We build and run animated exhibits for trade fairs. Our next attraction is a remote-controlled rover on four wheels with two gripping arms. It should look like an expedition vehicle from a science-fiction film, white and black. It drives among visitors, crouches and rises, picks small objects off the floor and hands them over a barrier. Aisles are narrow, so it must also move sideways and turn on the spot.

It works indoors, on carpet, boards and cable covers, and travels by van with a tail lift. One operator walks within sight of it and needs a picture of the way ahead and of the floor where the hands work. If power fails the arms must stay where they are, and staff must be able to free a trapped person even with the main battery flat. The first unit goes straight from the workshop to a fair, so our own crew must be able to repair it with hand tools.

The maker is a special-machine builder with machining, sheet metal, fabrication, printing and paint shops, and outside suppliers for castings, mouldings, gears, heat treatment and electronics.

| Need | Target or limit |
|---|---|
| Volume | 2 a year |
| Size, arms folded, at any body height | 2,000 long × 1,650 wide × 1,800 mm high |
| Mass | 250 kg at most |
| Payload | 1 kg in each hand |
| Reach | 1.2 m ahead of the front wheels at 1.1 m height; the floor ahead of the wheels |
| Speed | at least 0.4 m/s |
| Change of body height | at least 120 mm |
| Ramp | drive on and hold on 1 in 12 |
| Uneven floor | all wheels stay loaded with 15 mm under one |
| Supply | 24 V, 4 h of show use |
| Emergency stop | ISO 13850, also by radio |

---

## What loads it

At the 250 kg limit, half the weight on one wheel is 250 × 9.81 / 2 = 1,226 N. I size the hips for that.

The arms are worst level and loaded. With estimated link masses, the elbow carries 53 N m. The shoulder adds 9.4 kg beyond the elbow (9.4 × 9.81 × 0.62 = 57 N m) and about 20 N m for the upper arm, so 130 N m in all. Loose masses such as the battery get 3 g for the van.

## Choices that set the layout

| Question | Chosen | Rejected, and why |
|---|---|---|
| Sideways travel | Four mecanum wheels | Four steered wheels: eight drives instead of four |
| Body height | Swing arms on linear actuators | Rotary drives in the hips: 1,226 N × 0.321 m = 393 N m, above even the 372 N m peak of the largest joint drive here |
| Arm drives | A motor in each joint | Belts from the chassis: 130 N m on a 100 mm pulley pulls 2.6 kN, and the belts must cross the slew |
| Chassis | Welded steel tube | Folded aluminium tub: its thin walls would need stiffeners behind four struts and under two arms |
| Covers | Printed nylon | Moulded or thermoformed: a tool for each of some 45 shapes, for two sets a year |

The arms stand on slewing turrets ahead of the chassis. Each link lies inboard of the one before, so an arm folds beside itself and both can fold at once.

## Wheels that leave no gap

The wheel has a 200 mm radius and twelve rollers at 45°. A roller 150 mm long spans 34° of the rim, and one comes every 30°, so contact never breaks. Two laser-cut plates carry the rollers on bent tabs. Dowels in the hub clock the plates, and shoulder screws take the rollers' load without relying on friction.

The motor runs at 1,750 rpm through 80:1, which gives 21.9 rpm or 0.46 m/s. The reducer's output bearing also carries the wheel, whose middle lies 101 mm off its seat: 1,226 N × 0.101 m = 124 N m. The rollers' side force adds up to 42 N m at the motor's rated torque; the total is to be checked against the bearing's rating.

## Hips that crouch and give

Each swing arm is 360 mm long and slopes 42°. Turning it ±15° moves the body through 138 mm. The actuator acts 95 mm from the pivot and uses 49 of its 50 mm stroke. Its worst force, at the lowest stance, is 1,226 × 321 / 91.5 = 4,300 N. Its screw locks itself, so the stance holds without power.

Mecanum wheels steer badly if one hangs free. A polyurethane spring of 470 N/mm under each rod therefore gives the wheel 470 / 2.82² = 59 N/mm and 25 mm of travel in the normal stance.

## What each axis needs and has

| Axis | Needs | Reducer or actuator, rated | Motor × ratio | Brake × ratio |
|---|---|---|---|---|
| Wheel, 1 in 12 at 250 kg | 10 N m | 63 N m; 42 with its motor | 60 | 64 |
| Slew, level arm on the ramp | 11 N m | 67 N m | 120 | 128 |
| Shoulder | 130 N m | 137 N m | 384 | 320 |
| Elbow | 53 N m | 67 N m | 120 | 128 |
| Wrist | 17 N m | 24 N m | 60 | 96 |
| Head pitch | 10 N m at most | 24 N m | 60 | 96 |
| Hip | 4,300 N | 6,000 N | – | self-locking |

Motor and brake figures are before gear losses. The slew's output bearing also takes the level arm's 130 N m as a tilting moment, to be checked against its rating. The joints are hollow strain wave drives in three sizes, with frameless motors and spring-applied brakes.

The upper arm's core is a 60 × 60 × 2 mm box. At its bolt holes 130 N m gives about 18 MPa before any notch effect; as the dowels load one wall only, the peak there must still be worked out. Hollow dowels between the core and its end plates carry the torque.

In the claw, a 3 N m gear motor drives two equal gears through 44:18. About 6.5 N m remains after losses, shared by two jaws at 154 mm: 21 N each. With rubber at a friction of 0.5 that holds 21 N, against 10 N for 1 kg.

## Pieces and how they are made

| Family | Material | Process |
|---|---|---|
| Frame tubes, sleeves | S235 | Sawn, welded, drilled as one, coated |
| Panels, tray, wheel plates | 5052-H32 | Laser; tray, straps and wheel tabs bent |
| Link cores, leg and strut boxes, rails | 6063-T6 | Sawn, drilled in jigs |
| Link end plates, leg spars, inner strut plates | 7075-T6 | Laser, then milled |
| Other strut, turret and claw plates | 6061-T6 | Laser, then milled or drilled |
| Motor housings; rotor shafts | 6061-T6; 7075-T6 | Turned |
| Roller axles, collars, jaw shafts | C45 | Turned; axles and shafts ground |
| Roller treads | Polyurethane | Turned, bonded on aluminium cores |
| Covers, jaws, cable guides | PA12 | Printed from powder; all but the guides painted |

Bought: reducers, motors, brakes, encoders, servo drives, actuators, battery, safety relay, contactors and cameras. One camera looks 10° below level from the nose, and one in the chin watches the floor under the claws.

## Power, stopping and cables

The 24 V, 40 Ah pack holds 960 Wh, or 240 W for 4 h. It feeds the drives through an 80 A fuse and two contactors. All peaks together would be 116 A, so the controller shares out the current.

Five buttons (two at the rear, one in each flank, one on the nose) and a radio stop drop both contactors and close every brake. A standby pack can lift one arm joint's brake at a time, or those of the wheels. Shorted motor windings then slow the arm's fall.

One cable runs to each wheel through the hollow hip shaft and the leg's box. One runs up each arm through the joints, inside steel liners that keep it off the spinning rotors.

## Building and repairing it

1. Weld, drill and coat the frame.
2. Slide in the electrics tray from the side.
3. Fit the front and rear side panels, then the struts and legs, and last the middle side panels.
4. Fit end panels, deck, nose and armour.
5. Bolt on each bench-built arm from above, plug in, and close the belly.

The middle side panel comes off with the legs in place, after its armour and the side rail. The tray's screws lie under the deck, however, so the nose, tail cover, front armour, deck rails and deck must come off too before the tray slides out. The battery's straps are reached through a deck hatch.

## Check against the brief

The model that follows doesn't have the changes named below yet; all of them hold up its release.

| Target | Verdict |
|---|---|
| 2 a year | Met: no piece needs a mould or die |
| Size | Met without the contact edges named below: 1,806 long (lowest stance) × 1,476 × 1,624 mm high (highest stance). The edges may take up 97 mm at each end and 87 mm at each side; to be checked once their depth is known |
| Mass | 181 kg estimated; to be weighed |
| Payload | To be tested; the shoulder has only 5% in hand, on a guess: the elbow drive's bought parts alone take 15 of the upper arm's 20 N m. The sum must be redone with the model's masses, and the arm lightened if it exceeds 137 N m |
| Reach ahead | Met: at least 1.35 m in any stance |
| Floor reach | Met in the normal stance, with 68 mm to spare. In the highest the jaws' tips touch the floor with only 7 mm to spare and the arm hanging straight down from the elbow, so it should crouch to pick things up |
| Speed | 0.46 m/s by calculation; to be tested |
| Sideways travel, turning on the spot | To be tested |
| Carpet, boards, cable covers | To be tested; sideways, rollers of 28 mm radius must climb the cover, so its greatest height is to be worked out |
| Van with tail lift | To be tested; the frame needs lashing points, and the folded arms' hold at 3 g is to be worked out |
| Pictures for the operator | To be tested; the radio link for picture and control is still to be specified |
| Body height | Met: 138 mm, in about 14 s |
| Ramp | Torque is ample; holding and tipping to be tested |
| Uneven floor | Missed in the highest stance with both arms forward: there 15 mm shifts 15 / 4 × 470 / 2.14² = 385 N, while the arms' 2 × 130 N m on a 1.16 m wheelbase leave each rear wheel at most 444 − 112 = 332 N, and less in truth, as the turrets' own weight stands ahead of the front axle. The hip springs must be softer, with rate and travel to be worked out. In the normal stance 15 mm shifts about 15 / 4 × 59 = 220 N of an average 444 N; to be tested. With both arms forward it is missed there too: their moment takes 100 N off each rear wheel, and their weight over the front axle, at least 19 kg each, another 93 N. That leaves 31 N, while the spring's droop stop acts at 83 N. The softer springs must cover this stance as well |
| 24 V, 4 h | Voltage met; hours to be tested. At full rated load (53 A) the pack lasts 45 minutes |
| Emergency stop | To be assessed. From ahead, the nearest flank button lies 645 mm behind the front of the wheels, so a fifth sits on the nose, 265 mm behind it. A dish keeps its head flush, as the folded claws hang only 8 mm above the nose and come within 3 mm of it as they shut. They also flank the button: a hand from ahead must reach in between the two folded heads, 174 mm apart, so whether it can be pressed quickly and safely there is part of the assessment. People ahead of outstretched arms can't reach it and depend on the operator's radio stop; whether each arm needs a button of its own must be settled before release |
| Arms stay if power fails | Brakes hold at least 2.4 times the static load by calculation; to be tested |
| Free a trapped person, battery flat | Missed for a hand in a claw or a child under the lowered body: only the arm joints and wheels can be released. The standby pack must also drive the claws open and the hips up, one motor at a time, through a larger selector |
| Repair with hand tools | Partly met: units swap with hand tools, but bonded stators, bearings and hip housings are changed with what holds them, so spares of these units travel with the rover: a motor of each size in its housing, with its shaft and encoder hub, and a hip strut of each hand |

Other weak spots:

- The wrist has no roll.
- No sensor looks sideways or back, so the operator must see the rover. Contact edges all round must trip the emergency stop; their depth follows from the stopping distance and adds to length and width.
- The roller tabs see an estimated 100 MPa against a fatigue strength of 115, and 145 if a screw works loose. The screws are set with thread locker and need regular checks. The wheel plates must also be thicker, by a sum that allows for a loose screw; that adds mass.
- With a brake released, the level arm sinks at an estimated 3°/s at the shoulder and 7°/s at the elbow. Someone must support it while another holds the release button at the rear, a drill to be tried before the first show.

design.py (build123d, millimetres) builds the pieces and their assembly, and ends with product, the parts list, where each made piece names the folder of its shop programs. Its other words: bodies: what moves as one, the first standing still; joins: how the copies of a body hold; joints: a tree, each at 0 in the pose drawn; stops: copies that meet at the end of a range; loops: pins that close a linkage; couples: gears, screws, belts and cables; rolls: how it runs on the floor; springs: their two ends; cables: drawn only; order: each copy with the way it comes from, and how far; show: about six seconds of the product at work; along: threaded on before the wire is fixed; yearly: how many are made in a year; spec: the ratings, loads, sizes and flows of such a product; drives: what moves each axis; tools: tool points with their payload. Part 1 of 5:

FILE: design.py
"""Two-armed mecanum rover: a welded chassis on four driven swing arms, and two five-axis arms with claws."""

import functools
import itertools
import math
from collections import defaultdict
from contextlib import contextmanager
from types import SimpleNamespace

from build123d import *


# ---------------------------------------------------------------- Sizes

# Threads and covers
PITCH = {2: 0.4, 3: 0.5, 4: 0.7, 5: 0.8, 6: 1, 8: 1.25, 10: 1.5, 12: 1.75}
CLEAR = {3: 3.4, 4: 4.5, 5: 5.5, 6: 6.6, 8: 9}
LEAD_IN = 0.5
WALL, ARM_WALL = 2.5, 2  # printed covers, and the lighter ones that the shoulders lift
SEAM = 0.4
PORT = 8  # the small round openings in the covers
WELL, WELL_BORE, WELL_FLOOR = 14, 9, 4  # a cover's sunk boss for an M4 button screw
TAPPING, TAPPING_PILOT, TAPPING_CLEAR, TAPPING_BOSS = 3.5, 2.7, 4, 9
RIVET_NUT = SimpleNamespace(d=4, hole=6, head=7, long=8.7, neck=4.7, thread=4.5)  # flush in a countersink
STRUT_NUT = SimpleNamespace(d=8, hole=11, head=12, long=16, neck=9, thread=9)
DOWEL, DOWEL_LONG = 8, 24  # ISO 2338
CLINCH_NUTS = {3: (4.2, 6.3, 1.5), 4: (5.4, 7.9, 2)}  # hole, body, height
SPACER_D, SPACER_BORE = 8, 4.3

# Joint drives, in three sizes. z = 0 is the reducer's seat, and the output looks up. Each link's plate is faced to the thickness plate
LARGE = SimpleNamespace(
    name="Large", gear="Large", size=32, ratio=160, gear_rated=137, rated=137, peak=372, reducer_grams=(3060, 900, 400), plate=11.5, rim_t=9, flange_screw=30,
    flange=147, flange_t=11, pcd=132, screw=5, body=115, depth=32.5, out_z=25, in_z=-39.5, bore=36, shaft=44,
    out_d=97, out_pcd=72, out_screw=5, in_d=54, in_pcd=45, in_screw=4, in_length=25,
    stator=100, stack=15, wound=27, gap_d=75, rotor_bore=62, rim=2.5, torque=2.4, rpm=850, motor_grams=(505, 177),
    brake=24, brake_torque=2, brake_grams=(350, 25), standoff=30, lead=4, lead_r=43, lead_deep=0)
MEDIUM = SimpleNamespace(
    name="Medium", gear="Medium", size=25, ratio=160, gear_rated=67, rated=67, peak=176, reducer_grams=(1428, 420, 200), plate=7.5, rim_t=9, flange_screw=25,
    flange=115, flange_t=9, pcd=102, screw=4, body=90, depth=27.5, out_z=21, in_z=-33.5, bore=29, shaft=35,
    out_d=76, out_pcd=57, out_screw=4, in_d=42, in_pcd=35.5, in_screw=3, in_length=20,
    stator=70, stack=10, wound=20, gap_d=51, rotor_bore=40, rim=2, torque=0.75, rpm=1750, motor_grams=(192, 72),
    brake=14, brake_torque=0.8, brake_grams=(170, 20), standoff=20, lead=4, lead_r=28.5, lead_deep=0)
SMALL = SimpleNamespace(
    name="Small", gear="Small", size=17, ratio=120, gear_rated=24, rated=24, peak=54, reducer_grams=(680, 200, 120), plate=7.5, rim_t=6, flange_screw=20,
    flange=84, flange_t=7, pcd=74, screw=3, body=64, depth=28.5, out_z=20, in_z=-35.5, bore=19, shaft=24,
    out_d=54, out_pcd=40, out_screw=3, in_d=32, in_pcd=25.5, in_screw=3, in_length=20,
    stator=60, stack=10, wound=19, gap_d=43, rotor_bore=33, rim=1.8, torque=0.5, rpm=2000, motor_grams=(138, 54),
    brake=14, brake_torque=0.8, brake_grams=(170, 20), standoff=20, lead=3, lead_r=28.5, lead_deep=4)
REDUCER_SCREWS, INPUT_HOLES, INPUT_SCREWS, INPUT_THREAD = 12, 6, 3, 4.5
PILOT = 2  # depth to which a link's plate takes the reducer's output
AIR_GAP, HOUSING_WALL, REAR_WALL, ROTOR_SHOULDER = 0.6, 3, 7.5, 1.5
ROTOR_BEARING = SimpleNamespace(bore=17, outer=26, wide=5, inner_ring=19.9, outer_ring=20.3, lip=23, shoulder=19.5, seat=26.03, float=1)  # 6803
SHAFT_BORE, SHAFT_TAIL, SHAFT_FLATS = 12.5, 16.5, 15
BRAKE_D, BRAKE_FLANGE, BRAKE_FLANGE_T, BRAKE_DISC, BRAKE_HUB = 52, 68, 2, 40, 22
STANDOFF_PCD, STANDOFF_AF, STANDOFF_STUD = 60, 5.5, 6
LEAD_HOLE, LEAD_NOTCH = 5, 7  # the motor's leads pass the housing's rear wall, and then the brake's flange
ENCODER_D, ENCODER_BORE, ENCODER_T, READER, READER_T, READER_GAP = 26, 19, 2, 4, 1, 0.5
ENCODER_HUB = SimpleNamespace(boss=4, nose=21, nose_long=3, stop=0.5, neck=5.5, lip=0.8, screw=2, screw_long=5)
LINER_BEARING = SimpleNamespace(bore=10, outer=15, wide=4, inner_ring=11.6, outer_ring=12, lip=13.6)  # 6700
SERVO_D, SERVO_BORE, SERVO_PARTS, SERVO_PLUG, BOARD_T = 68, 20, 6, 38, 1.6
LOOP_PLUG, LOOP_TURN = (6, 25), 155  # where the cable from the hollow joint enters its plug, which lies flat along the board's rim
LEAD_PLUG = SimpleNamespace(r=30, deep=6, high=7, brake_turn=120)  # motor and brake plug in under the board
SHORTING_RELAY = SimpleNamespace(r=24, deep=12, long=20, high=7, turn=240)  # under the board of each arm drive
LINER_D, LINER_BORE, LINER_HEAD, LINER_HUB, LINER_TOP, LINER_LIP, LINER_RIM_T = 10.5, 8.5, 4, 16, 12, 2, 2
LINER_SEAT, LINER_JOURNAL, LINER_FLATS, LINER_TURN = 10, 12, 9.6, 85  # turned so, a key reaches its hub's screw between the board's parts
LINER_PRESS, LINER_TAIL = LINER_SEAT + 0.03, LINER_BEARING.bore - 0.01  # its two ground ends
GUIDE = SimpleNamespace(standoff=8, t=3, disc=18, arm=8, play=0.5, back=3, rim=0.75, rib=3, rib_arc=40, tie_arc=65)
CABLE_TIE = SimpleNamespace(wide=2.5, t=1, head=(5, 4.7, 3.6))
for m in (LARGE, MEDIUM, SMALL):
    m.ring_front = m.in_z - 0.5
    m.ring_back = m.ring_front - m.stack - 4
    m.wall_front = m.ring_back - 5
    m.wall_back = m.wall_front - REAR_WALL
    m.board_z = m.wall_back - BRAKE_FLANGE_T - m.standoff
    m.encoder_z = m.board_z + READER_T + READER_GAP + ENCODER_T
    m.tail_z = m.encoder_z + ENCODER_HUB.stop
    m.output_encoder_z = m.board_z - BOARD_T - READER_T - READER_GAP - ENCODER_T
    m.liner_end = m.output_encoder_z - ENCODER_HUB.boss + ENCODER_HUB.lip
    m.liner_root = m.out_z - PILOT + 3
    m.liner_rim = m.out_pcd + 2 * m.out_screw + 2
    m.out_thread = 1.5 * m.out_screw
# The wheels take the medium drive with half the ratio, for 0.46 m/s; the motor and its 15 A set their torque
WHEEL = SimpleNamespace(**{**vars(MEDIUM), "gear": "Wheel", "ratio": 80, "gear_rated": 63, "rated": 42, "peak": 85})

# Shoulder screws of the rollers, ISO 7379
SHOULDER_SCREW_D = 8  # shoulder diameter, h8
SHOULDER_SCREW_L = 10  # shoulder length, +0.25 / 0
SHOULDER_SCREW_M = 6  # thread, major diameter
SHOULDER_SCREW_PITCH = 1  # thread pitch
SHOULDER_SCREW_B = 11  # thread length below the shoulder, neck included
SHOULDER_SCREW_NECK = 4.58  # neck diameter between thread and shoulder
SHOULDER_SCREW_NECKW = 2.6  # neck length, without thread
SHOULDER_SCREW_RELIEF = 2  # grinding relief under the head, where the shoulder doesn't guide
SHOULDER_SCREW_HEAD = 13  # head diameter
SHOULDER_SCREW_K = 5.5  # head height
SHOULDER_SCREW_HEX = 4  # hexagon socket, across flats
SHOULDER_SCREW_SOCKET = 3.3  # socket depth

# Wheels
WHEEL_R, WHEELBASE = 200, 1300
ROLLERS, ROLLER_R, ROLLER_END_R, ROLLER_LONG, ROLLER_ANGLE = 12, 28, 19.5, 150, 45
ROLLER_CIRCLE = WHEEL_R - ROLLER_R
AXLE_D, AXLE_BORE, AXLE_THREAD, AXLE_CHAMFER, ROLLER_PLAY = 10, 5, 13, 0.3, 0.3
ROLLER_BUSH = SimpleNamespace(bore=10, outer=12, long=15, flange=18, flange_t=1)
ROLLER_CORE = SimpleNamespace(d=18, bore=11, long=144, glue=0.1)
AXLE_COLLAR = SimpleNamespace(d=16, recess=2.5, web=7.9, floor=2, hole=6.4)
AXLE_LONG = ROLLER_CORE.long + 2 * (ROLLER_BUSH.flange_t + ROLLER_PLAY + AXLE_COLLAR.recess)
TAB_SPAN, TAB_HOLE = AXLE_LONG + 2 * AXLE_COLLAR.web, SHOULDER_SCREW_D + 0.05
PLATE_T, PLATE_BEND, TAB_W, TAB_ROOT_W, TOOTH_ROOT, TOOTH_TOP = 5, 6, 26, 40, 128, 30
TAB_RELIEF, TAB_RELIEF_R = 7, 6  # the notch under a tab runs on behind its bend, and ends round
HUB_DOWEL, HUB_DOWEL_LONG, HUB_DOWEL_HOLE = 4, 12, 4.05  # ISO 2338
HUB_D, HUB_BORE, HUB_LONG, HUB_WEB, HUB_PCD, HUB_SCREWS, HUB_SPIGOT = 90, 70, 150, 10, 80, 6, 40
HUB_WAIST, HUB_FLANGE_T = 78, 16
CAP_D, CAP_RIM, CAP_T, CAP_CROWN, BOSS_D, BOSS_HIGH, BOSS_STUB = 165, 4, 8, 100, 44, 14, 20

# Chassis frame, of 40 x 40 x 2 steel tube
TUBE, TUBE_WALL, TUBE_R, SLEEVE_D, CRUSH_SLEEVE_D, SLEEVE_PLAY = 40, 2, 4, 12, 16, 0.2
FRAME_X, FRAME_FRONT, FRAME_REAR, FRAME_LOW, FRAME_HIGH = 450, -600, 720, 640, 940
RAIL_X, LOW_Z, HIGH_Z = FRAME_X - TUBE / 2, FRAME_LOW + TUBE / 2, FRAME_HIGH - TUBE / 2
BEAM_Y = (FRAME_FRONT + TUBE / 2, -480)  # the two beams under the slew plates
END_SCREWS_X, FLOOR_SCREWS_X = (-345, -130, 130, 345), (-120, 120)
SKIRT_SCREWS_Y, BELLY_SCREWS_Y, TRAY_SCREWS_Y = (-550, -470, -303, 303, 470, 670), (-520, -230, 230, 640), (-160, 160)
DECK_SCREW_Y, DECK_BEAM_Y, DECK_BEAM_SCREWS_X = -380, (-50, 300), (-250, 250)

# Black panels
SHEET = 1.5
SIDE_X, DECK_Z = FRAME_X + SHEET, FRAME_HIGH + SHEET
HATCH = SimpleNamespace(x=140, spans=((-400, -70), (-30, 280), (320, 660)))
CABLE_HOLE, GROMMET_BORE, GROMMET_D, GROMMET_LIP = 16, 10, 21, 17.6
BELLY_CABLE_X, SIDE_CABLE_Z, FRONT_CABLE_Z = 370, 810, 868
CONTROL_HOLE, CONTROL_Z, STOP_X, KEY_X, CHARGE_X, RESET_X, RELEASE_X, SELECTOR_X = 22.3, 850, 330, 200, -200, -70, 120, 40  # rear panel

# Cable glands, M12 x 1.5
GLAND_HOLE = 12.2
CABLE_GLAND_D = 12  # entry thread, major diameter
CABLE_GLAND_TL = 8  # length of the entry thread, from the hexagon
CABLE_GLAND_RING = 1  # sealing ring under the hexagon, squeezed
CABLE_GLAND_S = 15  # spanner size of body and dome nut
CABLE_GLAND_H = 21  # height above the panel, tightened
CABLE_GLAND_HEX = 5.0  # top of the body's hexagon above the panel
CABLE_GLAND_NECK = 12.4  # neck inside the dome nut
CABLE_GLAND_SEAL = 9.8  # outside of the seal
CABLE_GLAND_CMAX = 7  # thickest cable
CABLE_GLAND_NS = 18  # spanner size of the locknut
CABLE_GLAND_NT = 5  # thickness of the locknut
CABLE_GLAND_PANEL = 2  # panel between sealing ring and locknut, as drawn

# Hips and swing arms
LEG, LEG_ANGLE, HIP_RANGE = 360, 42, 15
HIP_Y = WHEELBASE / 2 - LEG * math.cos(math.radians(LEG_ANGLE))
HIP_Z = WHEEL_R + LEG * math.sin(math.radians(LEG_ANGLE))
STRUT_T, STRUT_GAP, STRUT_HALF, STRUT_FOOT, STRUT_TOP, STRUT_BOLT = 10, 100, 65, 48, 340, 42
STRUT_BOX = SimpleNamespace(wide=60, wall=3, low=36, high=405, screw=16, inner=(58, 256, 385), outer=(58, 256, 318))
HIP_HOUSING = SimpleNamespace(d=54, flange=62, flange_t=4)
STRUT_DOWEL_SEAT, STRUT_DOWEL_HOLE, STRUT_SEAM = DOWEL - 0.01, DOWEL + 0.05, 1
STRUT_WASHER = SimpleNamespace(outer=16, bore=8.4, t=1.6)  # ISO 7089 M8
STRUT_OUT = FRAME_X + 2 * STRUT_T + STRUT_GAP
SPAR_X, SPAR_T = STRUT_OUT + 52, 12
LEG_BOX = SimpleNamespace(wide=80, high=40, wall=3, start=-32, end=296, screws=(60, 140, 215, 284), screw_y=29, cable=245)
HIP_BUSH = SimpleNamespace(bore=40, outer=44, long=14, flange=52, flange_t=2)
HIP_SHOULDER, HIP_BORE, HIP_SPIGOT, HIP_PCD, HIP_SCREWS, HIP_FLOAT = 64, 20, 30, 46, 6, 0.4
HIP_CLIP = SimpleNamespace(groove=37.5, wide=1.85, t=1.75, lug=6, back=4.4, eye=2.5, ear=5, gap=5.6)  # DIN 471 40 x 1.75
PIN_CLIP = SimpleNamespace(groove=15.2, wide=1.1, t=1, lug=3.7, back=2.2, eye=1.7, ear=3.6, gap=3.6)  # DIN 471 16 x 1
PIN_D, PIN_ROOT, PIN_COLLAR, PIN_SPIGOT, PIN_SPIGOT_LONG, PIN_SCREW, PIN_THREAD = 16, 0.8, 36, 18, 9, 10, 19
PIN_EYE = PIN_D + 0.2
PIN_WASHER = SimpleNamespace(outer=25, bore=10.5, t=4)  # DIN 7349 M10
LEVER, LIFT_LONG = 95, 315  # the actuator's lower pin from the hip axis, and pin to pin
LIFT = SimpleNamespace(stroke=50, eye=25, lug=32, tube=38, motor=46, offset=46, low=20, gear=45, can=92, thread=12, force=6000, speed=3.5)
PIN_COLLAR_LONG = (SPAR_X - STRUT_OUT - LIFT.eye) / 2 - PIN_ROOT
# An elastomer spring under each actuator's rod, of 470 N/mm, gives the wheel 60 N/mm and 25 mm of travel
HIP_SPRING = SimpleNamespace(d=32, bore=13.5, free=32, fitted=29.5, bump=7, droop=2)
PLUNGER = SimpleNamespace(seat=38, seat_t=5, stem=13, guide=25, stud=16, relief=9.5, relief_wide=3, pin=6, pin_at=13, pin_long=24, eye=45)
ROD_END = LIFT_LONG - PLUNGER.eye - HIP_SPRING.fitted - PLUNGER.seat_t
LEG_KNEE_R, LEG_HUB_R, LEG_SEAM = 115, 136, 190
LEG_SHELL_Z, SHROUD_Z, HUB_COVER_Z, KNEE_Z = 48, 94, 116, 100
LEG_SHELL_SCREWS = {"upper": ((165, 45), (165, -45)), "lower": ((230, 45), (230, -45))}
KNEE_SCREWS, SHROUD_SCREWS = ((130, 50), (130, -50), (-41, 0)), ((270, 48), (270, -48), (420, 44), (420, -44))
KNEE_VENT = ((76, 72), (148, 72), (174, 46), (180, 52), (152, 80), (76, 80))  # the hooked slot on each flank
HUB_COVER_SCREWS = ((232, 0), (385, 75), (385, -75))

# Turrets
SLEW_X, SLEW_Y, SLEW_RANGE = 345, -668, 90
SLEW_PLATE_T, SLEW_PLATE_HALF, SLEW_BOLT, SLEW_DOWEL, SLEW_THREAD = 15, 64, 26, 48, 22
SLEW_Z = FRAME_HIGH + SLEW_PLATE_T
SLEW_COVER_LOW, SLEW_COVER_SCREW = 833, 53
GUARD = SimpleNamespace(y=8, half=54, low=890, high=965, t=14, disc=58, screws=(908, 928))
SHOULDER_Z, TURRET_T, UPRIGHT_T, UPRIGHT_X, UPRIGHT_R, UPRIGHT_HALF = 1090, 12, 12, 56, 88, 78
UPRIGHT_HIGH = SHOULDER_Z - (SLEW_Z + MEDIUM.out_z - PILOT + TURRET_T)
UPRIGHT_SCREWS_Y, UPRIGHT_DOWELS_Y, UPRIGHT_THREAD = (-72, -46, 46, 72), (-33, 33), 15
GUSSET = SimpleNamespace(y=62, long=64, high=40, toe=20, top=24, foot_screws=(32, 54), back_screws=(10, 30))
DRUM_R, DRUM_SKIRT, DRUM_Z, DRUM_CAP_Z, DRUM_SCREW, DRUM_CAP_SCREW = 79, 55, -100, -134, (-87, 24), 70
DRUM_PORTS = ((-20, -70), (-20, -115))  # in each flank of drum and cap
DRUM_DOME = SimpleNamespace(d=122, high=8, disc=90)

# Arm links. x runs from a link's first axis to its second, and z = 0 is the outer face of its root plate.
LINK_PLATE, CORE_WIDE, CORE_WALL, CORE_END = 8, 60, 2, 14
CORE_SPACER = SimpleNamespace(d=12, hole=12.1, spigot=9, seat=3, proud=1)
SHELL_LUG, SHELL_PLAY = 12, 0.3
LINK_LOW, LINK_SPLIT = -5.5, 38
UPPER = SimpleNamespace(
    length=620, r=(70, 68), high=113, edges=(6, 16), seam=309, core=(62, 540), core_high=60, bolt_y=21.5, grip=60, plates=(-1, -1), rims=(LARGE.out_d / 2 + 5, MEDIUM.flange / 2 + 2),
    screws=(180, 270, 350, 425), openings=((0, LARGE.body + 3, "low"), (620, MEDIUM.flange + 3, "low")))
FORE = SimpleNamespace(
    length=470, r=(62, 58), high=81.5, edges=(10, 16), seam=235, core=(52, 425), core_high=40, bolt_y=11.5, grip=40, plates=(-1, 1), rims=(MEDIUM.out_d / 2 + 5, SMALL.out_d / 2 + 5),
    screws=(135, 205, 265, 338), openings=((0, MEDIUM.pcd + 11, "low"), (470, SMALL.body + 3, "high")))
WRIST = SimpleNamespace(
    length=275, r=(57, 47), high=81.5, edges=(10, 11), seam=None, core=(50, 240), core_high=40, bolt_y=11.5, grip=40, plates=(-1, 1), rims=(SMALL.flange / 2 + 2, SMALL.out_d / 2 + 5),
    screws=(131, 153), openings=((0, SMALL.flange + 3, "low"), (275, SMALL.body + 3, "high")))
WRIST_CAP = SimpleNamespace(r=(44, 26), long=66, high=115, opening=76, screws=((46, 20), (46, -20)))
ELBOW_VENTS, ELBOW_VENT_START, UPPER_PORT = ((38, 12, 164), (13, 6, 56)), 160, (324, 44)  # the vents: from the middle, wide, long
WRIST_WINDOW, WRIST_CABLE_X = (192, 56, 42), 82

# Heads. x runs from the pitch axis toward the jaws.
PALM_Z, PALM_T, PALM_POSTS, PALM_POST_D, PALM_POST_THREAD = 100, 5, ((-42, 40), (-42, -40), (35, -56)), 12, 12
MODULE, GEAR_TEETH, PINION_TEETH, GEAR_FACE, BACKLASH = 1.5, 44, 18, 6, 0.12
GEAR_Z, GEAR_HUB, GEAR_HUB_LONG, PINION_HUB = 106, 20, 7, 16
JAW_X, JAW_Y = 75, MODULE * GEAR_TEETH / 2
CLAW_MOTOR_ANGLE, CLAW_MOTOR_WAY = 150, MODULE * (GEAR_TEETH + PINION_TEETH) / 2
CLAW_MOTOR_AT = (JAW_X + CLAW_MOTOR_WAY * math.cos(math.radians(CLAW_MOTOR_ANGLE)), JAW_Y + CLAW_MOTOR_WAY * math.sin(math.radians(CLAW_MOTOR_ANGLE)))
CLAW_MOTOR = SimpleNamespace(d=36, gear=39.5, can=38, brake=21, shaft=8, flat=7, long=20, boss=22, pcd=28)
JAW_BUSH = SimpleNamespace(bore=8, outer=10, long=5.5, flange=15, flange_t=1)
PINION_BUSH = SimpleNamespace(bore=12, outer=14, long=6, flange=20, flange_t=1)
BRIDGE_POSTS, BRIDGE_SPACER = ((10, 60), (52, 67)), 15
JAW_WIDE, JAW_OPEN, JAW_MORE, JAW_TIP, JAW_PAD, PAD_T, JAW_PIN, JAW_PINS_Z = 89.6, 26, 5, 178, 23, 3, 3, (-20, 20)
JAW_VEE = SimpleNamespace(x=154, half=22, slope=20)  # two pads on each jaw form a vee, which cages round work
JAW_MID = (LINK_PLATE + PALM_Z) / 2
JAW_BACK = ((17, 47), (157, 2))  # the face that carries the shield, with the jaws shut
SHIELD_WIDE, SHIELD_T, SHIELD_SCREWS, SHIELD_RIB = 124, 4, (35, 110), 8
HOOD = SimpleNamespace(top=-95, top_half=50, knee=-10, half=81, front=58, nose=((95, 74), (116, 48)), high=130, screws=((-67, 25), (-67, -25)))
CHEEK_SCREWS = ((2, JAW_MID - 30), (2, JAW_MID + 30))
CLAW_DRIVER = SimpleNamespace(x=-57, long=36, wide=20, high=14, screw=14)

# White body
NOSE = SimpleNamespace(
    half=232, front=-810, rear=-430, low=955, chin=1005, lip=1028, top=1205, brow=-665, crown=-505, nape=1130,
    top_half=185, front_half=195, corner=-755, screws=((-700, 980), (-500, 980)))
EYE_D, EYE_GLASS, EYE_HIGH, EYE_PCD, EYE_GLASS_T = 172, 120, 12, 148, 3
CAMERA = SimpleNamespace(down=10, at=(27, -22), half=16, ears=27, foot=4, lens=16, long=30, cable=10)  # it looks this far below level
NOSE_BASE = SimpleNamespace(half=168, front=-785, rear=-426, high=1003, chin=(40, 25))
NOSE_STOP, NOSE_STOP_CABLE = (-60, -585), (-60, -530)  # the stop button on the nose, and where its cable passes the deck
SPINE = SimpleNamespace(half=153, top=1115, top_half=100, shoulder=1060, long=378, start=-424, foot=169, screw=162, screw_y=130, tail=975)
ARMOUR_IN, ARMOUR_OUT, ARMOUR_LOW = 467, 505, 868
FRONT_ARMOUR = SimpleNamespace(front=-560, rear=-286, high=984, screws=(-530, -303), port=(-392, 908))
ARMOUR_BOX = SimpleNamespace(long=284, high=942, centres=(-142, 144), screw=95)
DECK_RAIL = SimpleNamespace(wide=60, high=20, wall=2, x=450, front=-281, screw=450)
SIDE_RAIL = SimpleNamespace(side=20, wall=2, front=291, screws=(490, 690))
PLUG_HEAD, PLUG_DEEP, KEY_HOLE = 3, 11, 8
RAIL_END = FRAME_REAR - PLUG_HEAD
DECK_RAIL_Y = (DECK_RAIL.front + RAIL_END) / 2
DECK_RAIL_SCREWS_Y = [DECK_RAIL_Y + way * DECK_RAIL.screw for way in (-1, 0, 1)]
POD = SimpleNamespace(long=288, low=595, high=796, out=640, screws=((40, 700), (250, 700), (145, 775)))
POD_STOP = SimpleNamespace(x=576, y=-205, rim=110, floor=50, deep=40)  # a dish for the stop button on each flank and on the nose
POD_CABLE = (-110, 730)
POD_FACE = SimpleNamespace(z=728, half=66, out=692, slot=22, slot_start=-110, screws=((144, 36), (144, -36)))
GRILLE = SimpleNamespace(wide=370, high=130, deep=28, z=800, slats=5, screw=160)
CORNER_BLOCK = SimpleNamespace(wide=170, high=130, deep=40, x=340, z=760, screw=55)
BUMPER_LONG, RAIL_SPACER = 514, 20

# Electrics
TRAY = SimpleNamespace(x=444, y=200, t=2, lip=28)
TRAY_Z = FRAME_LOW + TUBE + TRAY.t
BATTERY = SimpleNamespace(long=372, wide=140, high=70, at=(0, 100), straps=(-110, 110))
STRAP_W, STRAP_FOOT = 25, 22
MAIN_BOARD = SimpleNamespace(long=180, wide=140, holes=(84, 64), at=(0, -118), standoff=10)
SUPPLY_STUDS, SAFETY_PLUG, RELEASE_PLUG, PLUG_HIGH = ((79, 3), (79, -15)), (-40, -25), (0, 42), 9
CAMERA_PLUGS = ((-52, -13), (-68, -13))
BRANCH_PLUGS = dict(zip(("rear right", "front right", "right", "left", "front left", "rear left"), [(x, 39) for x in (-70, -51, -27, 27, 51, 70)]))
BRANCH_SIGNAL_Y = 58  # each branch has a power plug, and beside it one for its thin cores
PLUG_PEG = SimpleNamespace(d=1.8, x=-3.5, y=5.6)  # of each wheel's Mega-Fit socket
HIP_PLUGS = dict(zip(("rear right", "front right", "front left", "rear left"), [(x, -60) for x in range(14, 69, 18)]))
POWER, ARM_TRUNK, TRUNK, BRANCH, SIGNAL, LEAD = 7, 7, 6, 5, 4, 2.5  # cable diameters
THICK, THIN = SimpleNamespace(name="Thick", d=ARM_TRUNK, lean=-40), SimpleNamespace(name="Thin", d=BRANCH, lean=-25)  # the cables in the hollow joints, and where their loops set out
CONTACTOR = SimpleNamespace(d=50, high=58, ears=34, places=((270, -80), (270, -160)))
FUSE = SimpleNamespace(long=70, wide=40, high=26, ears=44, at=(0, -18))
SAFETY_RELAY = SimpleNamespace(long=100, wide=75, high=45, ears=58, at=(-260, -130))
STANDBY_PACK = SimpleNamespace(long=120, wide=70, high=42, ears=68, at=(-260, -30))
RADIO_STOP = SimpleNamespace(long=90, wide=60, high=35, ears=53, at=(-320, 110))
PRECHARGE = SimpleNamespace(long=50, wide=16, high=16, ears=31, at=(360, -160))
PRECHARGE_RELAY = SimpleNamespace(long=50, wide=30, high=35, ears=31, at=(360, -90))
TRAY_UNITS = {"Precharge relay": PRECHARGE_RELAY, "Fuse holder": FUSE, "Safety relay": SAFETY_RELAY, "Standby pack": STANDBY_PACK, "Radio stop": RADIO_STOP, "Precharge resistor": PRECHARGE}

# Rubber feet, as the battery's end stops
RUBBER_FOOT_D = 20  # diameter at the product
RUBBER_FOOT_D2 = 17  # diameter at the floor
RUBBER_FOOT_H = 15  # height
RUBBER_FOOT_HOLE = 4.3  # hole for the screw
RUBBER_FOOT_SINK = 9  # recess for the screw's head
RUBBER_FOOT_SEAT = 4.2  # from the product to the face under the screw's head
RUBBER_FOOT_WASHER = 10.6  # washer's outside diameter

POSE = {"left": (0, 0, 124, 183, 267), "right": (6, 38, 138, 84, 170)}
ARM_SPEEDS = {"slew": 15, "shoulder": 15, "elbow": 20, "wrist": 30, "head": 30}
ARM_RANGES = {"shoulder": (0, 195), "elbow": (0, 150), "wrist": (-90, 90), "head": (-100, 100)}

# ---------------------------------------------------------------- Features that many pieces share

UP = (Align.CENTER, Align.CENTER, Align.MIN)
CENTRE = [(0, 0)]


def bolt_circle(pcd, count, start=0):
    angles = [math.radians(start + 360 * k / count) for k in range(count)]
    return [(pcd / 2 * math.cos(a), pcd / 2 * math.sin(a)) for a in angles]


def both_sides(points):
    """The points and their mirror images across the x axis, as one outline."""
    return [*points, *[(x, -y) for x, y in reversed(points) if y]]


def rectangle(xs, ys):
    return [(xs[0], ys[0]), (xs[1], ys[0]), (xs[1], ys[1]), (xs[0], ys[1])]


def rounds(points, d, low, high, mode=Mode.ADD, on=Plane.XY):
    """Cylinders from low to high over a plane."""
    with Locations(*[on.location * Pos(x, y, min(low, high)) for x, y in points]):
        Cylinder(d / 2, abs(high - low), align=UP, mode=mode)


def holes(points, d, low, high, on=Plane.XY):
    rounds(points, d, low, high, Mode.SUBTRACT, on)


def block(xs, ys, zs, mode=Mode.ADD):
    with Locations((sum(xs) / 2, sum(ys) / 2, sum(zs) / 2)):
        Box(*(abs(b - a) for a, b in (xs, ys, zs)), mode=mode)


def tapped(points, d, face, depth, on=Plane.XY):
    """Blind threads from a face, downward if depth is negative, drilled two pitches deeper."""
    holes(points, d, face, face + depth, on)
    holes(points, d - PITCH[d], face, face + depth + math.copysign(2 * PITCH[d], depth), on)


def lead_in(points, d, face, into):
    """The chamfer at the mouth of a bore; into is 1 if the bore runs up from the face, else -1."""
    with Locations(*[Pos(x, y, face) * Rot(90 - 90 * into, 0, 0) for x, y in points]):
        Cone(d / 2 + LEAD_IN, d / 2, LEAD_IN, align=UP, mode=Mode.SUBTRACT)


def drill_points(points, d, floor, on=Plane.XY):
    """The cones that end blind holes which are drilled upward."""
    with Locations(*[on.location * Pos(x, y, floor) for x, y in points]):
        Cone(d / 2, 0, 0.3 * d, align=UP, mode=Mode.SUBTRACT)


def wells(points, seat, skin, on=Plane.XY):
    """Sunk screw bosses, from the face that they stand on to a cover's outside."""
    way = math.copysign(1, skin - seat)
    rounds(points, WELL, seat, skin, on=on)
    holes(points, WELL_BORE, seat + way * WELL_FLOOR, skin, on)
    holes(points, CLEAR[4], seat, skin, on)


def screw_bosses(points, face, depth, on=Plane.XY):
    """Bosses behind a face, with pilot holes for tapping screws."""
    rounds(points, TAPPING_BOSS, face, face + depth, on=on)
    holes(points, TAPPING_PILOT, face, face + depth, on)


def outline(points, radius=0, inset=0, on=Plane.XY):
    """A polygon, with rounded corners or drawn in by a wall's thickness."""
    with BuildSketch(on) as sketch:
        area = sum(a[0] * b[1] - b[0] * a[1] for a, b in zip(points, [*points[1:], points[0]]))
        Polygon(*(points if area > 0 else points[::-1]), align=None)
        if radius:
            fillet(sketch.vertices(), radius)
        if inset:
            offset(amount=-inset, kind=Kind.INTERSECTION)
    return sketch.sketch


def half_section(*corners):
    """The section of a turned piece from its corners (diameter, z), each with a chamfer if a third size follows."""
    spots, points = [Vector(c[0] / 2, c[1]) for c in corners], []
    for k, (corner, spot) in enumerate(zip(corners, spots)):
        beside = (spots[k - 1], spots[(k + 1) % len(spots)])
        points += [spot + (p - spot).normalized() * corner[2] for p in beside] if len(corner) > 2 else [spot]
    return outline([(p.X, p.Y) for p in points], on=Plane.XZ)


def belt(r0, r1, length, z):
    """The outline round two circles, at the origin and at length along x."""
    sine = (r0 - r1) / length
    cosine = math.sqrt(1 - sine * sine)
    a, b = (r0 * sine, r0 * cosine), (length + r1 * sine, r1 * cosine)
    with BuildSketch(Plane.XY.offset(z)) as sketch:
        with BuildLine():
            ThreePointArc(a, (-r0, 0), (a[0], -a[1]))
            Line((a[0], -a[1]), (b[0], -b[1]))
            ThreePointArc((b[0], -b[1]), (length + r1, 0), b)
            Line(b, a)
        make_face()
    return sketch.sketch


def keyhole(r, half, foot, z):
    """A circle on a straight foot, which runs to x = foot and is half wide to each side."""
    with BuildSketch(Plane.XY.offset(z)) as sketch:
        Circle(r)
        with Locations((foot / 2, 0)):
            Rectangle(abs(foot), 2 * half)
    return sketch.sketch


def slab(sketch, high, edges=(0, 0), inset=0):
    """A sketch raised by high, its lower and upper edges chamfered; with inset, the room inside such a body."""
    with BuildPart() as body:
        extrude(sketch, amount=high, dir=(0, 0, 1))
        for level, size in zip((0, -1), edges):
            if size:
                chamfer(body.edges().group_by(Axis.Z)[level], size - 0.6 * inset)
    return body.part


def faceted(side, front, plan, inset=0):
    """A body cut to three outlines: from the side (y, z), from the front (x, z) and from above (x, y)."""
    with BuildPart() as body:
        extrude(outline(side, inset=inset, on=Plane.YZ), amount=2000, both=True)
        extrude(outline(front, inset=inset, on=Plane.XZ), amount=2000, both=True, mode=Mode.INTERSECT)
        if plan:
            extrude(outline(plan, inset=inset), amount=2000, both=True, mode=Mode.INTERSECT)
    return body.part


def wall_seats(wide, high, walls):
    """Places on a tube along x that look out of it. walls: the x of each, by the way (y, z) that its wall faces."""
    return [Plane((x, y * wide / 2, z * high / 2), x_dir=(1, 0, 0), z_dir=(0, y, z)).location for (y, z), xs in walls.items() for x in xs]


def rivet_nut_holes(seats, wall, nut=RIVET_NUT):
    with Locations(*seats):
        CounterSinkHole(nut.hole / 2, nut.head / 2, wall + 1, 90)


def box_tube(wide, high, wall, start, end, corner=0):
    """A length of box section along x."""
    with BuildPart() as tube:
        with BuildSketch(Plane.YZ.offset(start)):
            if corner:
                RectangleRounded(wide, high, corner)
                RectangleRounded(wide - 2 * wall, high - 2 * wall, corner - wall, mode=Mode.SUBTRACT)
            else:
                Rectangle(wide, high)
                Rectangle(wide - 2 * wall, high - 2 * wall, mode=Mode.SUBTRACT)
        extrude(amount=end - start)
    return tube.part


def mirrored(part, plane):
    with BuildPart() as other:
        add(part)
        mirror(about=plane, mode=Mode.REPLACE)
    return other.part


def reducer_seat(m, at, face, back):
    """Bore and screw holes for a reducer on a plate's face. The back is faced for the motor housing."""
    way = math.copysign(1, back - face)
    holes([at], m.body, face, back)
    lead_in([at], m.body, face, way)
    holes([at], m.flange + 1, face + way * m.plate, back)
    holes([(at[0] + x, at[1] + y) for x, y in bolt_circle(m.pcd, REDUCER_SCREWS)], CLEAR[m.screw], face, back)


def output_seat(m, at, face, back):
    """Pilot recess and screw holes for a reducer's output on a plate's face, and the seat of the liner's flange behind it."""
    way = math.copysign(1, back - face)
    holes([at], m.out_d + 0.05, face, face + way * PILOT)
    lead_in([at], m.out_d + 0.05, face, way)
    holes([at], m.shaft + LINER_HEAD, face, back)
    if abs(back - face) > LINK_PLATE:
        holes([at], m.liner_rim + 1, face + way * LINK_PLATE, back)
    holes([(at[0] + x, at[1] + y) for x, y in bolt_circle(m.out_pcd, REDUCER_SCREWS)], CLEAR[m.out_screw], face, back)


# ---------------------------------------------------------------- Standard parts

CAP_HEADS = {3: (5.5, 2.5), 4: (7, 3), 5: (8.5, 4), 6: (10, 5), 8: (13, 6), 10: (16, 8)}  # ISO 4762: head, key
BUTTON_HEADS = {3: (5.7, 1.65, 2), 4: (7.6, 2.2, 2.5), 6: (10.5, 3.3, 4), 8: (14, 4.4, 5)}  # ISO 7380: head, height, key


def hexagon(flats, z):
    with BuildSketch(Plane.XY.offset(z)) as sketch:
        RegularPolygon(flats / 2, 6, major_radius=False)
    return sketch.sketch


def make_cap_screw(d, length):
    head, key = CAP_HEADS[d]
    with BuildPart() as screw:
        revolve(half_section((0, -length), (d, -length, 0.1 * d), (d, 0), (head, 0), (head, d, 0.1 * d), (0, d)), Axis.Z)
        extrude(hexagon(key, d), amount=-0.55 * d, mode=Mode.SUBTRACT)
    return screw.part


def make_button_screw(d, length):
    head, high, key = BUTTON_HEADS[d]
    with BuildPart() as screw:
        revolve(half_section((0, -length), (d, -length, 0.1 * d), (d, 0), (head, 0), (head, 0.25 * high), (0.55 * head, high), (0, high)), Axis.Z)
        extrude(hexagon(key, high), amount=-0.6 * high, mode=Mode.SUBTRACT)
    return screw.part


def make_tapping_screw(length):
    with BuildPart() as screw:
        revolve(half_section((0, -length), (0.7, -length), (TAPPING, 2.8 - length), (TAPPING, 0), (6.6, 0), (6.6, 2.9, 1.1), (0, 2.9)), Axis.Z)
        block((-1.8, 1.8), (-0.4, 0.4), (1.6, 2.9), Mode.SUBTRACT)
        block((-0.4, 0.4), (-1.8, 1.8), (1.6, 2.9), Mode.SUBTRACT)
    return screw.part


def make_ring(outer, bore, high):
    """A washer, spacer sleeve, bearing ring or magnet ring, standing on z = 0."""
    with BuildPart() as ring:
        rounds(CENTRE, outer, 0, high)
        holes(CENTRE, bore, 0, high)
    return ring.part


def make_flanged_bush(b):
    """The flange lies on z = 0 and the sleeve points down; its bore is as it is after pressing in."""
    with BuildPart() as bush:
        rounds(CENTRE, b.flange, 0, b.flange_t)
        rounds(CENTRE, b.outer, b.flange_t - b.long, 0)
        holes(CENTRE, b.bore + 0.03, -b.long, b.flange_t)
    return bush.part


def make_circlip(c):
    inner, across = c.groove / 2, (c.gap + c.ear) / 2
    with BuildPart() as clip:
        with BuildSketch() as flat:
            with Locations((0, 0.2 * c.back)):
                Circle(inner + 0.8 * c.back)
            with Locations((-across, -0.6 * inner), (across, -0.6 * inner)):
                Rectangle(c.ear, inner + c.lug, align=(Align.CENTER, Align.MAX))
            Circle(inner + c.lug, mode=Mode.INTERSECT)
            Circle(inner, mode=Mode.SUBTRACT)
            Rectangle(c.gap, inner + 2 * c.lug, align=(Align.CENTER, Align.MAX), mode=Mode.SUBTRACT)
            fillet(flat.vertices(), 0.15 * c.back)
        extrude(amount=c.t)
        down = math.sqrt((inner + c.lug - c.eye) ** 2 - across**2)
        holes([(-across, -down), (across, -down)], c.eye, 0, c.t)
    return clip.part


def standoff_thread(length):
    return min(7, length - 2)


def make_standoff(length):
    with BuildPart() as standoff:
        extrude(hexagon(STANDOFF_AF, 0), amount=length)
        rounds(CENTRE, 3, -STANDOFF_STUD, 0)
        holes(CENTRE, 3, length - standoff_thread(length), length)
    return standoff.part


def make_spring_pin(d, length):
    """At its fitted diameter, without the slot"""
    with BuildPart() as pin:
        rounds(CENTRE, d, -length / 2, length / 2)
        chamfer(pin.edges().filter_by(GeomType.CIRCLE), 0.1 * d)
        holes(CENTRE, 0.6 * d, -length / 2, length / 2)
    return pin.part


def make_dowel(d, length):
    with BuildPart() as pin:
        revolve(half_section((0, 0), (d, 0, LEAD_IN), (d, length, LEAD_IN), (0, length)), Axis.Z)
    return pin.part


def make_shoulder_screw_screw():
    down = (Align.CENTER, Align.CENTER, Align.MAX)
    with BuildPart() as screw:
        with Locations((0, 0, SHOULDER_SCREW_L + SHOULDER_SCREW_K)):
            Cylinder(SHOULDER_SCREW_HEAD / 2, SHOULDER_SCREW_K, align=down)
        chamfer(screw.edges().group_by(Axis.Z)[-1], 0.04 * SHOULDER_SCREW_HEAD)
        with BuildSketch(Plane.XY.offset(SHOULDER_SCREW_L + SHOULDER_SCREW_K)):
            RegularPolygon(SHOULDER_SCREW_HEX / 2, 6, major_radius=False)
        extrude(amount=-SHOULDER_SCREW_SOCKET, mode=Mode.SUBTRACT)
        with Locations((0, 0, SHOULDER_SCREW_L)):
            Cylinder(0.47 * SHOULDER_SCREW_D, SHOULDER_SCREW_RELIEF, align=down)
        with Locations((0, 0, SHOULDER_SCREW_L - SHOULDER_SCREW_RELIEF)):
            Cylinder(SHOULDER_SCREW_D / 2, SHOULDER_SCREW_L - SHOULDER_SCREW_RELIEF, align=down)  # the ground shoulder
        chamfer(screw.edges().group_by(Axis.Z)[0], 0.03 * SHOULDER_SCREW_D)
        Cylinder(SHOULDER_SCREW_NECK / 2, SHOULDER_SCREW_NECKW, align=down)
        with Locations((0, 0, -SHOULDER_SCREW_NECKW)):
            Cylinder(SHOULDER_SCREW_M / 2, SHOULDER_SCREW_B - SHOULDER_SCREW_NECKW, align=down)  # the thread, at its major diameter
        chamfer(screw.edges().group_by(Axis.Z)[0], 0.6 * SHOULDER_SCREW_PITCH)
    return screw.part


def make_cable_tie(size):
    """Drawn closed round cable and saddle, which run along y, with its tail cut off."""
    r, t, (long, wide, high) = (size.d + GUIDE.back) / 2, CABLE_TIE.t, CABLE_TIE.head
    with BuildPart() as tie:
        with BuildSketch(Plane.XZ):
            Circle(r + t)
            Rectangle(r + t, r + t, align=Align.MAX)
            Circle(r, mode=Mode.SUBTRACT)
            Rectangle(r, r, align=Align.MAX, mode=Mode.SUBTRACT)
        extrude(amount=CABLE_TIE.wide / 2, both=True)
        with Locations((-r - t / 2, 0, -r - high / 2)):
            Box(long, wide, high)
    return tie.part


def make_rivet_nut(n):
    """As set, without the collar that folds behind the wall"""
    with BuildPart() as nut:
        revolve(half_section((n.d, -n.long), (n.hole, -n.long, 0.4), (n.hole, -LEAD_IN), (n.head, 0), (n.neck, 0), (n.neck, n.thread - n.long), (n.d, n.thread - n.long)), Axis.Z)
    return nut.part


def make_clinch_nut(d):
    shank, body, high = CLINCH_NUTS[d]
    with BuildPart() as nut:
        revolve(half_section((d, -0.9), (shank, -0.9), (shank, 0), (body, 0), (body, high), (d, high)), Axis.Z)
    return nut.part


def cable_gland_helper(s, z, h):
    with BuildPart() as hexagon:
        with Locations((0, 0, z)):
            Cylinder(0.578 * s, h, align=(Align.CENTER, Align.CENTER, Align.MIN))
        chamfer(hexagon.faces().sort_by(Axis.Z)[-1].edges(), 0.05 * s)
        with BuildSketch(Plane.XY.offset(z)):
            RegularPolygon(s / 2, 6, major_radius=False)
        extrude(amount=h, mode=Mode.INTERSECT)
    return hexagon.part


def make_cable_gland_body():
    r, top, end = CABLE_GLAND_D / 2, 0.66 * CABLE_GLAND_H, CABLE_GLAND_RING - CABLE_GLAND_TL
    with BuildPart() as body:
        add(cable_gland_helper(CABLE_GLAND_S, CABLE_GLAND_RING, CABLE_GLAND_HEX - CABLE_GLAND_RING))
        with BuildSketch(Plane.XZ):  # entry thread below, neck for the dome nut above
            Polygon((0, end), (r - 0.7, end), (r, end + 0.7), (r, CABLE_GLAND_RING + 0.5), (CABLE_GLAND_NECK / 2, CABLE_GLAND_RING + 0.5), (CABLE_GLAND_NECK / 2, top), (0, top), align=None)
        revolve(axis=Axis.Z)
        with BuildSketch(Plane.XZ):  # cable bore, and the pocket of the seal
            Polygon((0, -CABLE_GLAND_TL - 1), (CABLE_GLAND_CMAX / 2 + 0.4, -CABLE_GLAND_TL - 1), (CABLE_GLAND_CMAX / 2 + 0.4, CABLE_GLAND_HEX), (CABLE_GLAND_SEAL / 2, CABLE_GLAND_HEX), (CABLE_GLAND_SEAL / 2, top + 1), (0, top + 1), align=None)
        revolve(axis=Axis.Z, mode=Mode.SUBTRACT)
    return body.part


def make_cable_gland_seal():
    with BuildPart() as seal:
        with BuildSketch(Plane.XZ):
            Polygon((CABLE_GLAND_CMAX / 2, CABLE_GLAND_HEX), (CABLE_GLAND_SEAL / 2 - 0.05, CABLE_GLAND_HEX), (CABLE_GLAND_SEAL / 2 - 0.05, 0.7 * CABLE_GLAND_H), (CABLE_GLAND_CMAX / 2 + 0.6, 0.93 * CABLE_GLAND_H), (CABLE_GLAND_CMAX / 2, 0.93 * CABLE_GLAND_H), align=None)
        revolve(axis=Axis.Z)
        with BuildSketch():  # the sealing ring under the hexagon
            Circle(CABLE_GLAND_S / 2)
            Circle(CABLE_GLAND_D / 2 + 0.1, mode=Mode.SUBTRACT)
        extrude(amount=CABLE_GLAND_RING)
    return seal.part


def make_cable_gland_dome_nut():
    low, mouth = CABLE_GLAND_HEX + 1, CABLE_GLAND_CMAX / 2 + 0.7
    with BuildPart() as nut:
        add(cable_gland_helper(CABLE_GLAND_S, low, 0.64 * CABLE_GLAND_H - low))
        with BuildSketch(Plane.XZ):  # the rounded dome
            with BuildLine():
                Polyline((0, low), (0.48 * CABLE_GLAND_S, low), (0.48 * CABLE_GLAND_S, 0.7 * CABLE_GLAND_H))
                RadiusArc((0.48 * CABLE_GLAND_S, 0.7 * CABLE_GLAND_H), (mouth + 0.5, CABLE_GLAND_H), -0.42 * CABLE_GLAND_S)
                Polyline((mouth + 0.5, CABLE_GLAND_H), (0, CABLE_GLAND_H), (0, low))
            make_face()
        revolve(axis=Axis.Z)
        with BuildSketch(Plane.XZ):  # thread, then the cone that squeezes the seal
            Polygon((0, low - 1), (CABLE_GLAND_NECK / 2 + 0.05, low - 1), (CABLE_GLAND_NECK / 2 + 0.05, 0.67 * CABLE_GLAND_H), (CABLE_GLAND_SEAL / 2, 0.7 * CABLE_GLAND_H + 0.1), (mouth, 0.93 * CABLE_GLAND_H), (mouth, CABLE_GLAND_H + 1), (0, CABLE_GLAND_H + 1), align=None)
        revolve(axis=Axis.Z, mode=Mode.SUBTRACT)
    return nut.part


def make_cable_gland_locknut():
    with BuildPart() as nut:
        add(cable_gland_helper(CABLE_GLAND_NS, CABLE_GLAND_PANEL, CABLE_GLAND_NT), rotation=(180, 0, 0))
        Cylinder(CABLE_GLAND_D / 2 + 0.05, 4 * CABLE_GLAND_H, mode=Mode.SUBTRACT)
    return nut.part


def make_rubber_foot_foot():
    with BuildPart() as foot:
        with Locations((0, 0, -RUBBER_FOOT_H / 2)):
            Cone(RUBBER_FOOT_D2 / 2, RUBBER_FOOT_D / 2, RUBBER_FOOT_H)
        fillet(foot.edges().group_by(Axis.Z)[0], 0.08 * RUBBER_FOOT_H + 0.3)
        with Locations((0, 0, -RUBBER_FOOT_H / 2)):
            Cylinder(RUBBER_FOOT_HOLE / 2, RUBBER_FOOT_H, mode=Mode.SUBTRACT)
        with Locations((0, 0, -(RUBBER_FOOT_H + RUBBER_FOOT_SEAT) / 2)):
            Cylinder(RUBBER_FOOT_SINK / 2, RUBBER_FOOT_H - RUBBER_FOOT_SEAT, mode=Mode.SUBTRACT)
        with Locations((0, 0, 0.5 - RUBBER_FOOT_SEAT)):
            Cylinder(RUBBER_FOOT_WASHER / 2, 1, mode=Mode.SUBTRACT)  # the washer, moulded in
    return foot.part


def make_rubber_foot_washer():
    with BuildPart() as washer:
        with Locations((0, 0, 0.5 - RUBBER_FOOT_SEAT)):
            Cylinder(RUBBER_FOOT_WASHER / 2, 1)
            Cylinder(RUBBER_FOOT_HOLE / 2, 1, mode=Mode.SUBTRACT)
    return washer.part


def make_tube_plug(wide, high, wall):
    """The head lies on the tube's end at z = 0; its four ribs are drawn as they lie squeezed in the tube."""
    def inside(inset, z):
        return outline(rectangle((inset - wide / 2, wide / 2 - inset), (inset - high / 2, high / 2 - inset)), 0.5, on=Plane.XY.offset(z))

    with BuildPart() as plug:
        extrude(inside(0, 0), amount=PLUG_HEAD)
        fillet(plug.edges().group_by(Axis.Z)[-1], 0.4)
        extrude(inside(wall + 1.2, 0), amount=-PLUG_DEEP)
        for k in range(1, 5):
            extrude(inside(wall, -2.4 * k), amount=0.9)
        extrude(inside(wall + 2.4, 0), amount=-PLUG_DEEP, mode=Mode.SUBTRACT)
    return plug.part


def make_set_screw(d, length):
    with BuildPart() as screw:
        revolve(half_section((0, -length), (d, -length, 0.15 * d), (d, 0), (0, 0)), Axis.Z)
        extrude(hexagon(d / 2, 0), amount=-2, mode=Mode.SUBTRACT)
    return screw.part


def make_grommet(wall):
    with BuildPart() as grommet:
        revolve(half_section((GROMMET_BORE, -wall - 2), (CABLE_HOLE - 1, -wall - 2), (GROMMET_LIP, -wall), (CABLE_HOLE, -wall),
                             (CABLE_HOLE, 0), (GROMMET_D, 0), (GROMMET_D, 2, 1), (GROMMET_BORE, 2)), Axis.Z)
    return grommet.part

# ---------------------------------------------------------------- Joint drives


def make_reducer_housing(m):
    with BuildPart() as case:
        revolve(half_section((m.shaft + 0.9, -m.depth), (m.body - 0.02, -m.depth, 0.8), (m.body - 0.02, 0), (m.flange, 0), (m.flange, m.flange_t),
                             (m.body, m.flange_t), (m.body, m.out_z - PILOT - 1, 0.8), (m.out_d + 0.9, m.out_z - PILOT - 1), (m.out_d + 0.9, 2), (m.shaft + 0.9, 2)), Axis.Z)
        holes(bolt_circle(m.pcd, REDUCER_SCREWS), m.screw + 0.5, 0, m.flange_t)
    return case.part


def make_reducer_output(m):
    with BuildPart() as output:
        revolve(half_section((m.shaft + 0.9, 2.3), (m.out_d, 2.3), (m.out_d, m.out_z, 0.5), (m.shaft + 5, m.out_z), (m.shaft + 5, m.out_z - 1), (m.shaft + 0.9, m.out_z - 1)), Axis.Z)
        holes(bolt_circle(m.out_pcd, REDUCER_SCREWS), m.out_screw, m.out_z - m.out_thread, m.out_z)
    return output.part


def make_wave_generator(m):
    with BuildPart() as shaft:
        revolve(half_section((m.bore, m.in_z), (m.in_d, m.in_z), (m.in_d, -m.depth - 0.4), (m.shaft, -m.depth - 0.4), (m.shaft, m.out_z + 1, 0.5), (m.bore, m.out_z + 1)), Axis.Z)
        holes(bolt_circle(m.in_pcd, INPUT_HOLES), m.in_screw, m.in_z, m.in_z + INPUT_THREAD)
    return shaft.part


def make_stator(m):
    """The lamination stack with its two end windings."""
    low, tall = m.ring_back + 2, (m.wound - m.stack) / 2
    high, coil, eye = low + m.stack, m.stator - 2 * m.rim, m.gap_d + 2.6
    with BuildPart() as stator:
        revolve(half_section((m.gap_d, low), (eye, low), (eye, low - tall, 1), (coil, low - tall, 1), (coil, low), (m.stator, low),
                             (m.stator, high), (coil, high), (coil, high + tall, 1), (eye, high + tall, 1), (eye, high), (m.gap_d, high)), Axis.Z)
    return stator.part


def make_rotor(m):
    with BuildPart() as rotor:
        rounds(CENTRE, m.gap_d - 2 * AIR_GAP, m.ring_back, m.ring_front)
        holes(CENTRE, m.rotor_bore, m.ring_back, m.ring_front)
    return rotor.part


def motor_housing(m):
    """Centres on the reducer's body, and carries stator, rear bearing and brake. The bearing stands clear of the lip, and finds its own depth."""
    b, barrel, rear = ROTOR_BEARING, m.body + 2 * HOUSING_WALL, max(m.stator + 2 * HOUSING_WALL, BRAKE_FLANGE + 2)
    face, step, shoulder, room = -m.plate, -m.depth - 1, m.ring_back + 2, m.stator - 2 * m.rim + 1.4
    neck = [(barrel, step - HOUSING_WALL, 1), (rear, step - HOUSING_WALL)] if rear < barrel else []
    with BuildPart() as housing:
        revolve(half_section(
            (m.body, face, LEAD_IN), (m.flange, face, LEAD_IN), (m.flange, face - m.rim_t, LEAD_IN), (barrel, face - m.rim_t), *neck, (rear, m.wall_back, LEAD_IN),
            (b.lip, m.wall_back), (b.lip, m.wall_front - b.wide - b.float), (b.seat, m.wall_front - b.wide - b.float), (b.seat, m.wall_front, LEAD_IN), (room, m.wall_front),
            (room, shoulder), (m.stator + 0.05, shoulder), (m.stator + 0.05, step, LEAD_IN), (m.body, step)), Axis.Z)
        holes(bolt_circle(m.pcd, REDUCER_SCREWS), m.screw, face - m.rim_t, face)
        tapped(bolt_circle(STANDOFF_PCD, 3, 60), 3, m.wall_back, 5)
        holes([(m.lead_r, 0)], LEAD_HOLE, m.wall_back, m.wall_front + m.lead_deep)
        if m.lead_deep:  # the hole runs on in the side wall, up to the winding
            drill_points([(m.lead_r, 0)], LEAD_HOLE, m.wall_front + m.lead_deep)
    return housing.part


def rotor_shaft(m):
    """Centres in the wave generator, and carries rotor, bearing, brake disc and encoder hub."""
    b, collar, journal_end = ROTOR_BEARING, m.ring_back - ROTOR_SHOULDER, m.wall_front - ROTOR_BEARING.wide - 1
    with BuildPart() as shaft:
        revolve(half_section(
            (SHAFT_BORE, m.in_z + 3), (m.bore - 0.02, m.in_z + 3, LEAD_IN), (m.bore - 0.02, m.in_z), (m.rotor_bore - 0.04, m.in_z, 0.3), (m.rotor_bore - 0.04, m.ring_back),
            (m.rotor_bore + 3, m.ring_back), (m.rotor_bore + 3, collar), (b.shoulder, collar), (b.shoulder, m.wall_front), (b.bore + 0.01, m.wall_front),
            (b.bore + 0.01, journal_end), (SHAFT_TAIL, journal_end - 0.5), (SHAFT_TAIL, m.tail_z, 0.3), (SHAFT_BORE, m.tail_z)), Axis.Z)
        holes(bolt_circle(m.in_pcd, INPUT_SCREWS), m.in_screw + 0.2, collar, m.in_z)
        for side in (1, -1):  # two flats drive the brake's disc, and take the hub's set screw
            block((-SHAFT_TAIL, SHAFT_TAIL), (side * SHAFT_FLATS / 2, side * SHAFT_TAIL), (m.tail_z, m.wall_back), Mode.SUBTRACT)
    return shaft.part


def cable_liner(m):
    """A steel tube that keeps the cable off the rotor's bore. It turns with the output; its ground tail runs in a ball bearing and carries the output's encoder."""
    seat, journal, top, root, end = LINER_PRESS, LINER_TAIL, m.out_z + LINER_TOP, m.liner_root, m.liner_end
    with BuildPart() as liner:
        revolve(half_section((LINER_BORE, end), (journal, end, 0.3), (journal, end + LINER_JOURNAL), (LINER_D, end + LINER_JOURNAL), (LINER_D, root), (seat, root), (seat, top, 0.3), (LINER_BORE, top)), Axis.Z)
        for side in (1, -1):
            block((-LINER_D, LINER_D), (side * LINER_FLATS / 2, side * LINER_D), (end, m.output_encoder_z), Mode.SUBTRACT)
    return liner.part


def liner_flange(m):
    """Centres in the plate on the output and lies under the output's screws; the liner is pressed in against the lip in its hub."""
    back, top, spigot = m.out_z - PILOT + LINK_PLATE, m.out_z + LINER_TOP, m.shaft + LINER_HEAD - 0.06
    front, face = back - LINER_HEAD, back + LINER_RIM_T
    with BuildPart() as flange:
        revolve(half_section((LINER_SEAT, front, LEAD_IN), (spigot, front, LEAD_IN), (spigot, back), (m.liner_rim, back), (m.liner_rim, face), (LINER_HUB, face),
                             (LINER_HUB, top + LINER_LIP, LEAD_IN), (LINER_BORE, top + LINER_LIP, LINER_LIP / 2), (LINER_BORE, top), (LINER_SEAT, top)), Axis.Z)
        holes(bolt_circle(m.out_pcd, REDUCER_SCREWS), CLEAR[m.out_screw], back, face)
    return flange.part


# Each encoder ring is bonded on the bench against its hub's shoulder, z = 0. The hub stops on its shaft's end, and its set screw lets it
# come off, or be drawn up to a feeler gauge at the reader.
ENCODER_SEAT, HUB_SCREW_Z = ENCODER_BORE - 0.03, ENCODER_HUB.boss / 2


def make_motor_encoder_hub():
    """Its neck passes the servo drive, and in an arm joint holds the liner's bearing."""
    h, b, bore = ENCODER_HUB, LINER_BEARING, SHAFT_TAIL + 0.03
    end, floor = h.boss + h.nose_long, b.wide - h.neck
    with BuildPart() as hub:
        revolve(half_section((b.outer - 0.01, -h.neck, 0.3), (ENCODER_SEAT, -h.neck, 0.3), (ENCODER_SEAT, 0), (ENCODER_D, 0), (ENCODER_D, h.boss), (h.nose, h.boss), (h.nose, end, 0.3),
                             (bore, end, 0.3), (bore, h.stop), (b.lip, h.stop), (b.lip, floor), (b.outer - 0.01, floor)), Axis.Z)
        holes([(0, HUB_SCREW_Z)], h.screw, 0, ENCODER_D, on=Plane.XZ)
    return hub.part


def make_output_encoder_hub():
    h, bore = ENCODER_HUB, LINER_BEARING.bore + 0.01
    with BuildPart() as hub:
        revolve(half_section((bore, -ENCODER_T, 0.3), (ENCODER_SEAT, -ENCODER_T, 0.3), (ENCODER_SEAT, 0), (h.nose, 0), (h.nose, h.boss, 0.3),
                             (LINER_BORE, h.boss, 0.3), (LINER_BORE, h.boss - h.lip), (bore, h.boss - h.lip)), Axis.Z)
        holes([(0, HUB_SCREW_Z)], h.screw, 0, h.nose, on=Plane.XZ)
    return hub.part


def saddle_plane(size):
    return Plane.XY.rotated((0, 0, LOOP_TURN + size.lean))


def tie_place(size):
    """On the guide's saddle: y runs along the cable, and z away from the saddle."""
    r = 3 * size.d
    return saddle_plane(size).location * Pos(r, 0, 0) * Rot(0, GUIDE.tie_arc, 0) * Plane((GUIDE.back / 2 - r, 0, 0), x_dir=(0, -1, 0), z_dir=(-1, 0, 0)).location
